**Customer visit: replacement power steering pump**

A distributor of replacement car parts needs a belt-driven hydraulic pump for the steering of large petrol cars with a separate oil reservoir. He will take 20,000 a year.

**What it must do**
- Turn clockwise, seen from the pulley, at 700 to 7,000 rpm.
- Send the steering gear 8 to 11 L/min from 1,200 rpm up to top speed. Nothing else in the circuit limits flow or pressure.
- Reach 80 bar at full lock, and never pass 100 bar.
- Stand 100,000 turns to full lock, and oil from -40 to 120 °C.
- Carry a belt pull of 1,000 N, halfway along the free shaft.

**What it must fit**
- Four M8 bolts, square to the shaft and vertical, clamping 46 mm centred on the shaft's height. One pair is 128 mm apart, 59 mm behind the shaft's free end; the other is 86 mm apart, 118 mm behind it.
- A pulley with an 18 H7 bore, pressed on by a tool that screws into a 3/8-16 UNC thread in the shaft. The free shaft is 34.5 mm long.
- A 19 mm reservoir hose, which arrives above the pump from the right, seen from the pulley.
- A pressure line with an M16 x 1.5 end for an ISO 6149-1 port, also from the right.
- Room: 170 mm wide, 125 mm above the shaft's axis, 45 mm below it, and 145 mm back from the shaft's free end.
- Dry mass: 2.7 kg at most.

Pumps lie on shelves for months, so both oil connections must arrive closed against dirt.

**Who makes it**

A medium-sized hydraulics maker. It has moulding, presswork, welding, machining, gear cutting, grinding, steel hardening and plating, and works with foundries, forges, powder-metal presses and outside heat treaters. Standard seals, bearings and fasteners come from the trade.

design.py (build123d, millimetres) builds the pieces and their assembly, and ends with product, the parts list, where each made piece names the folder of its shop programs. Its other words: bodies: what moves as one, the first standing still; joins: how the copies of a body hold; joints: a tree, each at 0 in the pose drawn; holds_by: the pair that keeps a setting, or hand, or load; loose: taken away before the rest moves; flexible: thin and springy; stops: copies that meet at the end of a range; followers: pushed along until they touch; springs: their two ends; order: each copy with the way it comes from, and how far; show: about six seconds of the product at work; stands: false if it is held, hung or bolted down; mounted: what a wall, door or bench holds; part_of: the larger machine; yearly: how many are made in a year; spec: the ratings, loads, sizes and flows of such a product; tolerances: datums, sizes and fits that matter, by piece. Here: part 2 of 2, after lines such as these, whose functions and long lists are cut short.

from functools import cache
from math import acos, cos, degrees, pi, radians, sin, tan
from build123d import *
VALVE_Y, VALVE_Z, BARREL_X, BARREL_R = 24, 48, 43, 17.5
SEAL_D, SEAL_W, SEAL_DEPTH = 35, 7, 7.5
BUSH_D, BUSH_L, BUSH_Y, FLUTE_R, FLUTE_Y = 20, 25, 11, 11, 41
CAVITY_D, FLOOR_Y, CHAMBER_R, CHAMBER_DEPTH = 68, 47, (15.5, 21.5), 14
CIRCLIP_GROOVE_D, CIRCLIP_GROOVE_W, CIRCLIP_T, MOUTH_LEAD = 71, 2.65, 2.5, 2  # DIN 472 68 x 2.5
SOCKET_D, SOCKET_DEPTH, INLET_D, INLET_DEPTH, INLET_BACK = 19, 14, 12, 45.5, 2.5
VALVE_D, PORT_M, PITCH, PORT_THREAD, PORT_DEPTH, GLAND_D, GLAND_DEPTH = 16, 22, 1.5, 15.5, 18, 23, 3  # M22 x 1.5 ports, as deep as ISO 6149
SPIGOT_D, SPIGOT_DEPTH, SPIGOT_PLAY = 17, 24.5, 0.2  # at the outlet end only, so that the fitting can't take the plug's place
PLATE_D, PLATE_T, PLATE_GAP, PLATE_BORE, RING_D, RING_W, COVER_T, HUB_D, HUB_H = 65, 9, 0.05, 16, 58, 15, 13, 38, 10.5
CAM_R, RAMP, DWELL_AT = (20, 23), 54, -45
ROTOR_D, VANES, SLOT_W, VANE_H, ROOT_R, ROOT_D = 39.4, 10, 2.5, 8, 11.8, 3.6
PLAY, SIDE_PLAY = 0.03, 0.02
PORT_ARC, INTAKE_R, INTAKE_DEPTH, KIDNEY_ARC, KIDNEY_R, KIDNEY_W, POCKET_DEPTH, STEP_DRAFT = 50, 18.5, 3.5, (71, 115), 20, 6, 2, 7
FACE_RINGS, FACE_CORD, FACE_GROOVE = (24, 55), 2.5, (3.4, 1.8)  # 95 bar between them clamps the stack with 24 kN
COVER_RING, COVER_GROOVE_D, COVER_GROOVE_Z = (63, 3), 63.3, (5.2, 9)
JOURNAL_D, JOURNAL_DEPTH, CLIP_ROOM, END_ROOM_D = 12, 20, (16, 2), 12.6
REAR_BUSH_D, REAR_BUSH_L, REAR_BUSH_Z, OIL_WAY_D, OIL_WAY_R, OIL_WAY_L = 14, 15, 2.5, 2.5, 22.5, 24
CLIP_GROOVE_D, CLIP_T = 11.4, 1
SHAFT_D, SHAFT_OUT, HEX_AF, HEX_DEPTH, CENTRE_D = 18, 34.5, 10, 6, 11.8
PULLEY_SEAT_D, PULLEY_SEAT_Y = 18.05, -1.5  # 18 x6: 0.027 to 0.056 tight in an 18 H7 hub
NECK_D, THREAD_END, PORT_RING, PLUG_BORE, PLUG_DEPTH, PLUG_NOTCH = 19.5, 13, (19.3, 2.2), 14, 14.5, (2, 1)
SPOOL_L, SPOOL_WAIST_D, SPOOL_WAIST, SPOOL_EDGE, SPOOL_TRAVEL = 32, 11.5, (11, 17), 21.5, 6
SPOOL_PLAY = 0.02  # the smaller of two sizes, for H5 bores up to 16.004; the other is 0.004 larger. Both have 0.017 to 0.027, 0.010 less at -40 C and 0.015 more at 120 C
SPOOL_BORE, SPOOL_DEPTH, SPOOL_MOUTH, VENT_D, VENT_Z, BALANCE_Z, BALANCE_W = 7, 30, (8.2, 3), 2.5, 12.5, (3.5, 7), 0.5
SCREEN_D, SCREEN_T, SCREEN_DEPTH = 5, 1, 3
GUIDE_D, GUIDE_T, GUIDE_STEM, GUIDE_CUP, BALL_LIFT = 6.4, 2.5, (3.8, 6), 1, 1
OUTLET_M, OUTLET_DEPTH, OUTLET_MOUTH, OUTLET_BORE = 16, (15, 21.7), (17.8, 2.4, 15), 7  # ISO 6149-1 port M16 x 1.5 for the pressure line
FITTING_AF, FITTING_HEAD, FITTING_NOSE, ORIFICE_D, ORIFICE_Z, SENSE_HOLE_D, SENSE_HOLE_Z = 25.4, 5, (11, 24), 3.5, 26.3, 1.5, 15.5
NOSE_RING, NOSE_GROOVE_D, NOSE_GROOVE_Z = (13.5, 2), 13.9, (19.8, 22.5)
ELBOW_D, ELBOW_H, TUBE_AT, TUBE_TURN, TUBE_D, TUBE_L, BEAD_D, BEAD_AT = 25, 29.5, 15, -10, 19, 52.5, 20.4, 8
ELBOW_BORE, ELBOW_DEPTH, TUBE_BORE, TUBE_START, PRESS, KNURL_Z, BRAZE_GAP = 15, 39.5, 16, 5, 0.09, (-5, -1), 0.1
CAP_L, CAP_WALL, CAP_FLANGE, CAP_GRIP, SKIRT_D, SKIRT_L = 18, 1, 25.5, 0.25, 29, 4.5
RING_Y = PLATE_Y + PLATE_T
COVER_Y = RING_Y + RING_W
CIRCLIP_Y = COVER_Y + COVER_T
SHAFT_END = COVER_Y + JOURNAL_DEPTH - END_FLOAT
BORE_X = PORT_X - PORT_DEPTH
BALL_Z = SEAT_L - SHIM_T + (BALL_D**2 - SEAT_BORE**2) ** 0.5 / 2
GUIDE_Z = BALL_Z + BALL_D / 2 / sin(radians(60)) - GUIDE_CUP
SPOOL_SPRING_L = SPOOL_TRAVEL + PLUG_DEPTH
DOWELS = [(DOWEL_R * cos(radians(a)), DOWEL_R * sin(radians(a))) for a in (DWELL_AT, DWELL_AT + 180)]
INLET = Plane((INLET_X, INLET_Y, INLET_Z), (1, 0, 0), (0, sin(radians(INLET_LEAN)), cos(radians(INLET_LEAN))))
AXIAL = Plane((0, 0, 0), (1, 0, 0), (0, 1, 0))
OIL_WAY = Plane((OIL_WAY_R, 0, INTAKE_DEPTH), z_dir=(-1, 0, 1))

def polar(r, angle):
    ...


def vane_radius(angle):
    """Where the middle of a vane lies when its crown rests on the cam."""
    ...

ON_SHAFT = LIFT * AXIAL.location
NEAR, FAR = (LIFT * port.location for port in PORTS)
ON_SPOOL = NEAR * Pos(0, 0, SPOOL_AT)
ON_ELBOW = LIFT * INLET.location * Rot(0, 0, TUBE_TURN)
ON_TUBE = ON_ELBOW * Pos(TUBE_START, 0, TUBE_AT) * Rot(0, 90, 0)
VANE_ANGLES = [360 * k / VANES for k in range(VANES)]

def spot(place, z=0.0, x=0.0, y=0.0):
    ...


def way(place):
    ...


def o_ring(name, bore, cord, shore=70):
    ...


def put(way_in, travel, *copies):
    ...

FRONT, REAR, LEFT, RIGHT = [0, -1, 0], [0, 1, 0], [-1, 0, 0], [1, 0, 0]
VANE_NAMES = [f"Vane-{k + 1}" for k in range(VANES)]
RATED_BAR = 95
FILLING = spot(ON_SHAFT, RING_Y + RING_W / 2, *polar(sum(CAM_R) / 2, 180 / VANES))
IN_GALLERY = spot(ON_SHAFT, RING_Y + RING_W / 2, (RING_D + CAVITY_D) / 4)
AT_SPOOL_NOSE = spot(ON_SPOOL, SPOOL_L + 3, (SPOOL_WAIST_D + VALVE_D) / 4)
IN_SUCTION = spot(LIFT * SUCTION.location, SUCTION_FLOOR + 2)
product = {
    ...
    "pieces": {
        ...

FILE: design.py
        # Only the screen's rim is drawn, not its mesh
        "Relief screen": {"bought": f"rimmed filter disc {SCREEN_D} x {SCREEN_T}, 100 mesh", "material": "stainless steel 304", "finish": "steel", "grams": 0.06},
        "Rotor clip": {"bought": f"snap ring clip SW {JOURNAL_D} x {CLIP_T}", "material": "spring steel", "finish": "blackened steel", "grams": 0.4, "flexible": True},
        "Retaining ring": {"bought": f"internal circlip DIN 472 {CAVITY_D} x {CIRCLIP_T}", "material": "spring steel", "finish": "blackened steel", "grams": 19, "flexible": True},

        **o_ring("Inner plate O-ring", FACE_RINGS[0], FACE_CORD, 90),
        **o_ring("Outer plate O-ring", FACE_RINGS[1], FACE_CORD, 90),
        **o_ring("Cover O-ring", *COVER_RING),
        **o_ring("Port O-ring", *PORT_RING, 90),
        **o_ring("Fitting O-ring", *NOSE_RING),
    },
    # The rotor floats on its spline, the shaft has end float, and spool and ball are free to turn; none of these is a joint
    "bodies": {"frame": ["Housing-1"], "shaft": ["Shaft-1", "Rotor-1", "Rotor clip-1"], **{v.lower(): [v] for v in VANE_NAMES},
               "spool": ["Spool-1", "Relief seat-1", "Relief screen-1", "Relief spring-1", "Relief shim-1"], "ball": ["Relief ball-1", "Ball guide-1"],
               "inlet cap": ["Inlet cap-1"], "outlet cap": ["Outlet cap-1"]},
    "joins": [
        *[[c, "Housing-1", "press"] for c in ("Bush-1", "Shaft seal-1", "Elbow body-1")],
        *[[c, "Housing-1", "press"] for c in ("Dowel-1", "Dowel-2")],  # m6 in H7 is only a light drive fit, and the cover shuts them in
        ["Rear bush-1", "Cover-1", "press"],
        ["Relief screen-1", "Relief seat-1", "press"],
        ["Elbow tube-1", "Elbow body-1", "braze"],  # copper brazed in a furnace
        ["Retaining ring-1", "Housing-1", "snap"],
        ["Rotor clip-1", "Shaft-1", "snap"],
    ],
    "joints": [
        {"name": "drive", "type": "hinge", "on": "frame", "moves": "shaft", "at": spot(ON_SHAFT, BUSH_Y + BUSH_L / 2), "axis": REAR},
        *[{"name": f"stroke {k + 1}", "type": "slide", "on": "shaft", "moves": v.lower(), "at": spot(ON_SHAFT * Rot(0, 0, a), RING_Y + RING_W / 2, vane_radius(a)),
           "axis": way(ON_SHAFT * Rot(0, 0, a) * Rot(0, 90, 0)), "range": [round(r - VANE_H / 2 - vane_radius(a) + s * 0.05, 2) for r, s in zip(CAM_R, (-1, 1))],
           "holds_by": "load"}
          for k, (v, a) in enumerate(zip(VANE_NAMES, VANE_ANGLES))],
        {"name": "bypass", "type": "slide", "on": "frame", "moves": "spool", "at": spot(ON_SPOOL, SPOOL_EDGE / 2), "axis": LEFT, "range": [0, SPOOL_TRAVEL], "holds_by": "load"},
        {"name": "relief", "type": "slide", "on": "spool", "moves": "ball", "at": spot(ON_SPOOL, BALL_Z), "axis": RIGHT, "range": [0, BALL_LIFT], "holds_by": "load"},
        {"name": "uncap inlet", "type": "slide", "on": "frame", "moves": "inlet cap", "at": spot(ON_TUBE, TUBE_L), "axis": way(ON_TUBE), "range": [0, CAP_L + 10],
         "loose": True, "holds_by": ["Inlet cap-1", "Elbow tube-1"]},
        {"name": "uncap outlet", "type": "slide", "on": "frame", "moves": "outlet cap", "at": spot(FAR, -FITTING_HEAD), "axis": RIGHT, "range": [0, CAP_L],
         "loose": True, "holds_by": ["Outlet cap-1", "Outlet fitting-1"]},
    ],
    "stops": [{"joint": "bypass", "at": 0, "between": ["Spool-1", "Outlet fitting-1"]}, {"joint": "bypass", "at": SPOOL_TRAVEL, "between": ["Spool-1", "Plug-1"]},
              {"joint": "relief", "at": 0, "between": ["Relief ball-1", "Relief seat-1"]}],

    # No spring or weight pushes the vanes out, but centrifugal force and delivery pressure
    "followers": [{"joint": f"stroke {k + 1}", "between": [v, "Cam ring-1"], "toward": 1} for k, v in enumerate(VANE_NAMES)],
    "springs": [{"copy": "Spool spring-1", "from": ["frame", spot(ON_SPOOL, -SPOOL_SPRING_L)], "to": ["spool", spot(ON_SPOOL)]},
                {"copy": "Relief spring-1", "from": ["ball", spot(ON_SPOOL, GUIDE_Z + GUIDE_T)], "to": ["spool", spot(ON_SPOOL, SPOOL_DEPTH)]}],
    # Seat, fitting and plug are screwed in (the last two at 40 N m), and the plate's O-rings stick in grease; all are listed as straight moves
    "order": [
        {"group": "elbow", "steps": [{"put": ["Elbow body-1"]}, *put(way(ON_TUBE), 15, "Elbow tube-1")]},
        {"group": "seat", "steps": [{"put": ["Relief seat-1"]}, *put(LEFT, 5, "Relief screen-1"), *put(RIGHT, 15, "Relief shim-1")]},
        {"group": "valve", "steps": [{"put": ["Spool-1"]}, *put(LEFT, 35, "Relief spring-1", "Ball guide-1", "Relief ball-1", "@seat")]},
        {"group": "plate", "steps": [{"put": ["Pressure plate-1"]}, *put(FRONT, 10, ["Inner plate O-ring-1", "Outer plate O-ring-1"])]},
        {"group": "cover", "steps": [{"put": ["Cover-1"]}, *put(FRONT, 25, "Rear bush-1"), *put(REAR, 25, "Cover O-ring-1")]},
        {"group": "fitting", "steps": [{"put": ["Outlet fitting-1"]}, *put(LEFT, 40, "Port O-ring-2", "Fitting O-ring-1")]},
        {"group": "plug", "steps": [{"put": ["Plug-1"]}, *put(RIGHT, 15, "Port O-ring-1")]},
        {"put": ["Housing-1"]},
        *put(FRONT, 45, "Bush-1", "Shaft seal-1"),
        *put(way(ON_ELBOW), 25, "@elbow"),
        *put(REAR, 60, ["Dowel-1", "Dowel-2"], "@plate"),
        *put(FRONT, 100, "Shaft-1"),
        *put(REAR, 45, "Rotor-1", "Rotor clip-1", "Cam ring-1", VANE_NAMES, "@cover", "Retaining ring-1"),
        *put(RIGHT, 40, "@fitting"),
        *put(LEFT, 60, "@valve", "Spool spring-1", "@plug"),
        *put(way(ON_TUBE), 25, "Inlet cap-1"),
        *put(RIGHT, 10, "Outlet cap-1"),
    ],
    "show": [{"move": {"uncap inlet": CAP_L + 10, "uncap outlet": CAP_L}, "seconds": 1},
             {"move": {"drive": 360}, "seconds": 1.5, "steady": True}, {"move": {"drive": 1080, "bypass": 3}, "seconds": 2, "steady": True},
             {"move": {"drive": 1440, "bypass": SPOOL_TRAVEL, "relief": BALL_LIFT}, "seconds": 1, "steady": True},
             {"move": {"drive": 1800, "bypass": 0, "relief": 0}, "seconds": 1, "steady": True}],
    "spec": {
        "use": "vehicle", "celsius": [-40, 120], "rpm": 7000, "grams": 2400,
        "mates": [["Outlet fitting-1", f"M{OUTLET_M}x{PITCH}"], ["Shaft-1", "3/8-16"]],
        "loads": [{"joint": "drive", "newton_metres": 18}, {"in": "Housing-1", "bar": RATED_BAR},
                  {"on": "Shaft-1", "newtons": 1000, "way": RIGHT, "at": spot(ON_SHAFT, -SHAFT_OUT / 2)}],  # the belt
        "flows": [
            {"of": "oil", "bar": 1, "in": spot(ON_TUBE, TUBE_L - 3), "out": IN_GALLERY, "bore": 4},
            {"of": "oil", "bar": 1, "in": IN_GALLERY, "out": FILLING, "bore": 2},
            {"of": "oil", "bar": RATED_BAR, "in": spot(ON_SHAFT, FLOOR_Y - 3, y=sum(CHAMBER_R) / 2), "out": spot(FAR, OUTLET_MOUTH[1]), "bore": 2},
            {"of": "oil", "bar": RATED_BAR, "in": AT_SPOOL_NOSE, "out": IN_SUCTION, "open": {"bypass": SPOOL_TRAVEL}, "shut": {"bypass": 0}, "bore": 2},
            {"of": "oil", "bar": RATED_BAR, "in": spot(ON_SPOOL, -SPOOL_SPRING_L / 2), "out": IN_SUCTION, "open": {"relief": BALL_LIFT}, "shut": {"relief": 0}},
            {"of": "oil", "bar": 1, "in": spot(ON_SHAFT, FLOOR_Y - 1, BUSH_D / 2 - 2), "out": IN_SUCTION},  # leakage from behind the bush
            {"of": "oil", "bar": 1, "in": spot(ON_SHAFT * Pos(0, 0, COVER_Y) * OIL_WAY.location, OIL_WAY_L - 2), "out": IN_GALLERY},  # and the rear bush
        ],
    },
    # Floor, groove, plate, cam ring, cover and circlip (0 to -0.07) keep the gap behind the plate too narrow for its O-rings to extrude; the cover's press gauges it at 0.14 or less
    "tolerances": {
        "Housing": {"general": "ISO 2768-mK", "datums": [[0, FLOOR_Y, -CAVITY_D / 2 + 2], [0, COVER_Y + 3, -CAVITY_D / 2]],
                    "features": [{"at": [0, BUSH_Y + BUSH_L / 2, 0], "size": "H7", "position": 0.03, "ra": 0.8},
                                 {"at": [0, COVER_Y + 3, -CAVITY_D / 2], "size": "H7", "ra": 0.8},
                                 {"at": [0, CIRCLIP_Y + CIRCLIP_T, -CAVITY_D / 2 - 1], "place": 0.02},
                                 {"at": [0, SEAL_DEPTH / 2, -SEAL_D / 2], "size": "H8", "position": 0.05},
                                 {"at": [-BORE_X + 5, VALVE_Y, VALVE_Z + VALVE_D / 2], "size": "H5", "ra": 0.4},
                                 {"at": [BORE_X - 3, VALVE_Y, VALVE_Z + SPIGOT_D / 2], "size": "H8", "ra": 1.6},
                                 {"at": list(INLET.from_local_coords((SOCKET_D / 2, 0, -SOCKET_DEPTH / 2))), "size": "H7"},
                                 *[{"at": spot(AXIAL.location, FLOOR_Y - 3, *at), "size": "H7", "position": 0.04} for at in DOWELS]]},
        "Shaft": {"general": "ISO 2768-mK",
                  "features": [{"at": [PULLEY_SEAT_D / 2, 0, -SHAFT_OUT / 2], "size": [-0.005, 0.006], "ra": 0.8},
                               {"at": [(SHAFT_D - PLAY) / 2, 0, BUSH_Y], "size": "js6", "ra": 0.3},
                               {"at": [(JOURNAL_D - PLAY) / 2, 0, SHAFT_END - 8], "size": "js6", "position": 0.02, "ra": 0.3}]},
        "Spool": {"general": "ISO 2768-fH",
                  "features": [{"at": [0, (VALVE_D - SPOOL_PLAY) / 2, z - 1], "size": [-0.003, 0.003], "ra": 0.2} for z in (SPOOL_WAIST[0], SPOOL_EDGE)]},
        "Pressure plate": {"datums": [[0, RING_D / 2 - 2, PLATE_T]],
                           "features": [{"at": [0, PLATE_D / 2 - 1, 0], "place": 0.005},
                                        {"at": [0, (FACE_RINGS[0] + FACE_CORD) / 2, FACE_GROOVE[1]], "place": 0.07}]},  # both grooves alike
        "Cam ring": {"features": [{"at": [0, RING_D / 2 - 2, RING_W], "place": 0.005},
                                  *[{"at": [*polar(r, DWELL_AT + a), RING_W / 2], "size": "js9", "ra": 0.4} for r, a in zip(CAM_R, (0, 90))],
                                  *[{"at": [*at, RING_W / 2], "size": "H9", "position": 0.05} for at in DOWELS]]},
        "Rotor": {"features": [{"at": [0, ROTOR_D / 2 - 3, RING_W - SIDE_PLAY], "place": 0.005},
                               *[{"at": [ROTOR_D / 2 - 3, s * SLOT_W / 2, RING_W / 2], "place": 0.01} for s in (-1, 1)]]},  # all slots alike
        "Vane": {"features": [{"at": [0, 0, RING_W - SIDE_PLAY], "place": 0.005}, {"at": [0, (SLOT_W - PLAY) / 2, RING_W / 2], "place": 0.005, "ra": 0.2}]},
        "Cover": {"general": "ISO 2768-mK", "datums": [[0, RING_D / 2 - 2, 0], [0, (CAVITY_D - PLAY) / 2, INTAKE_DEPTH]],
                  "features": [{"at": [0, (CAVITY_D - PLAY) / 2, INTAKE_DEPTH], "size": "js6"}, {"at": [0, RING_D / 2, COVER_T], "place": 0.015},
                               {"at": [0, REAR_BUSH_D / 2, JOURNAL_DEPTH / 2], "size": "H7", "position": 0.025, "ra": 0.8},
                               *[{"at": [*at, INTAKE_DEPTH], "position": 0.04} for at in DOWELS]]},
        "Elbow body": {"features": [{"at": [(SOCKET_D + PRESS) / 2, 0, -SOCKET_DEPTH / 2], "size": "h7"}]},
    },
}
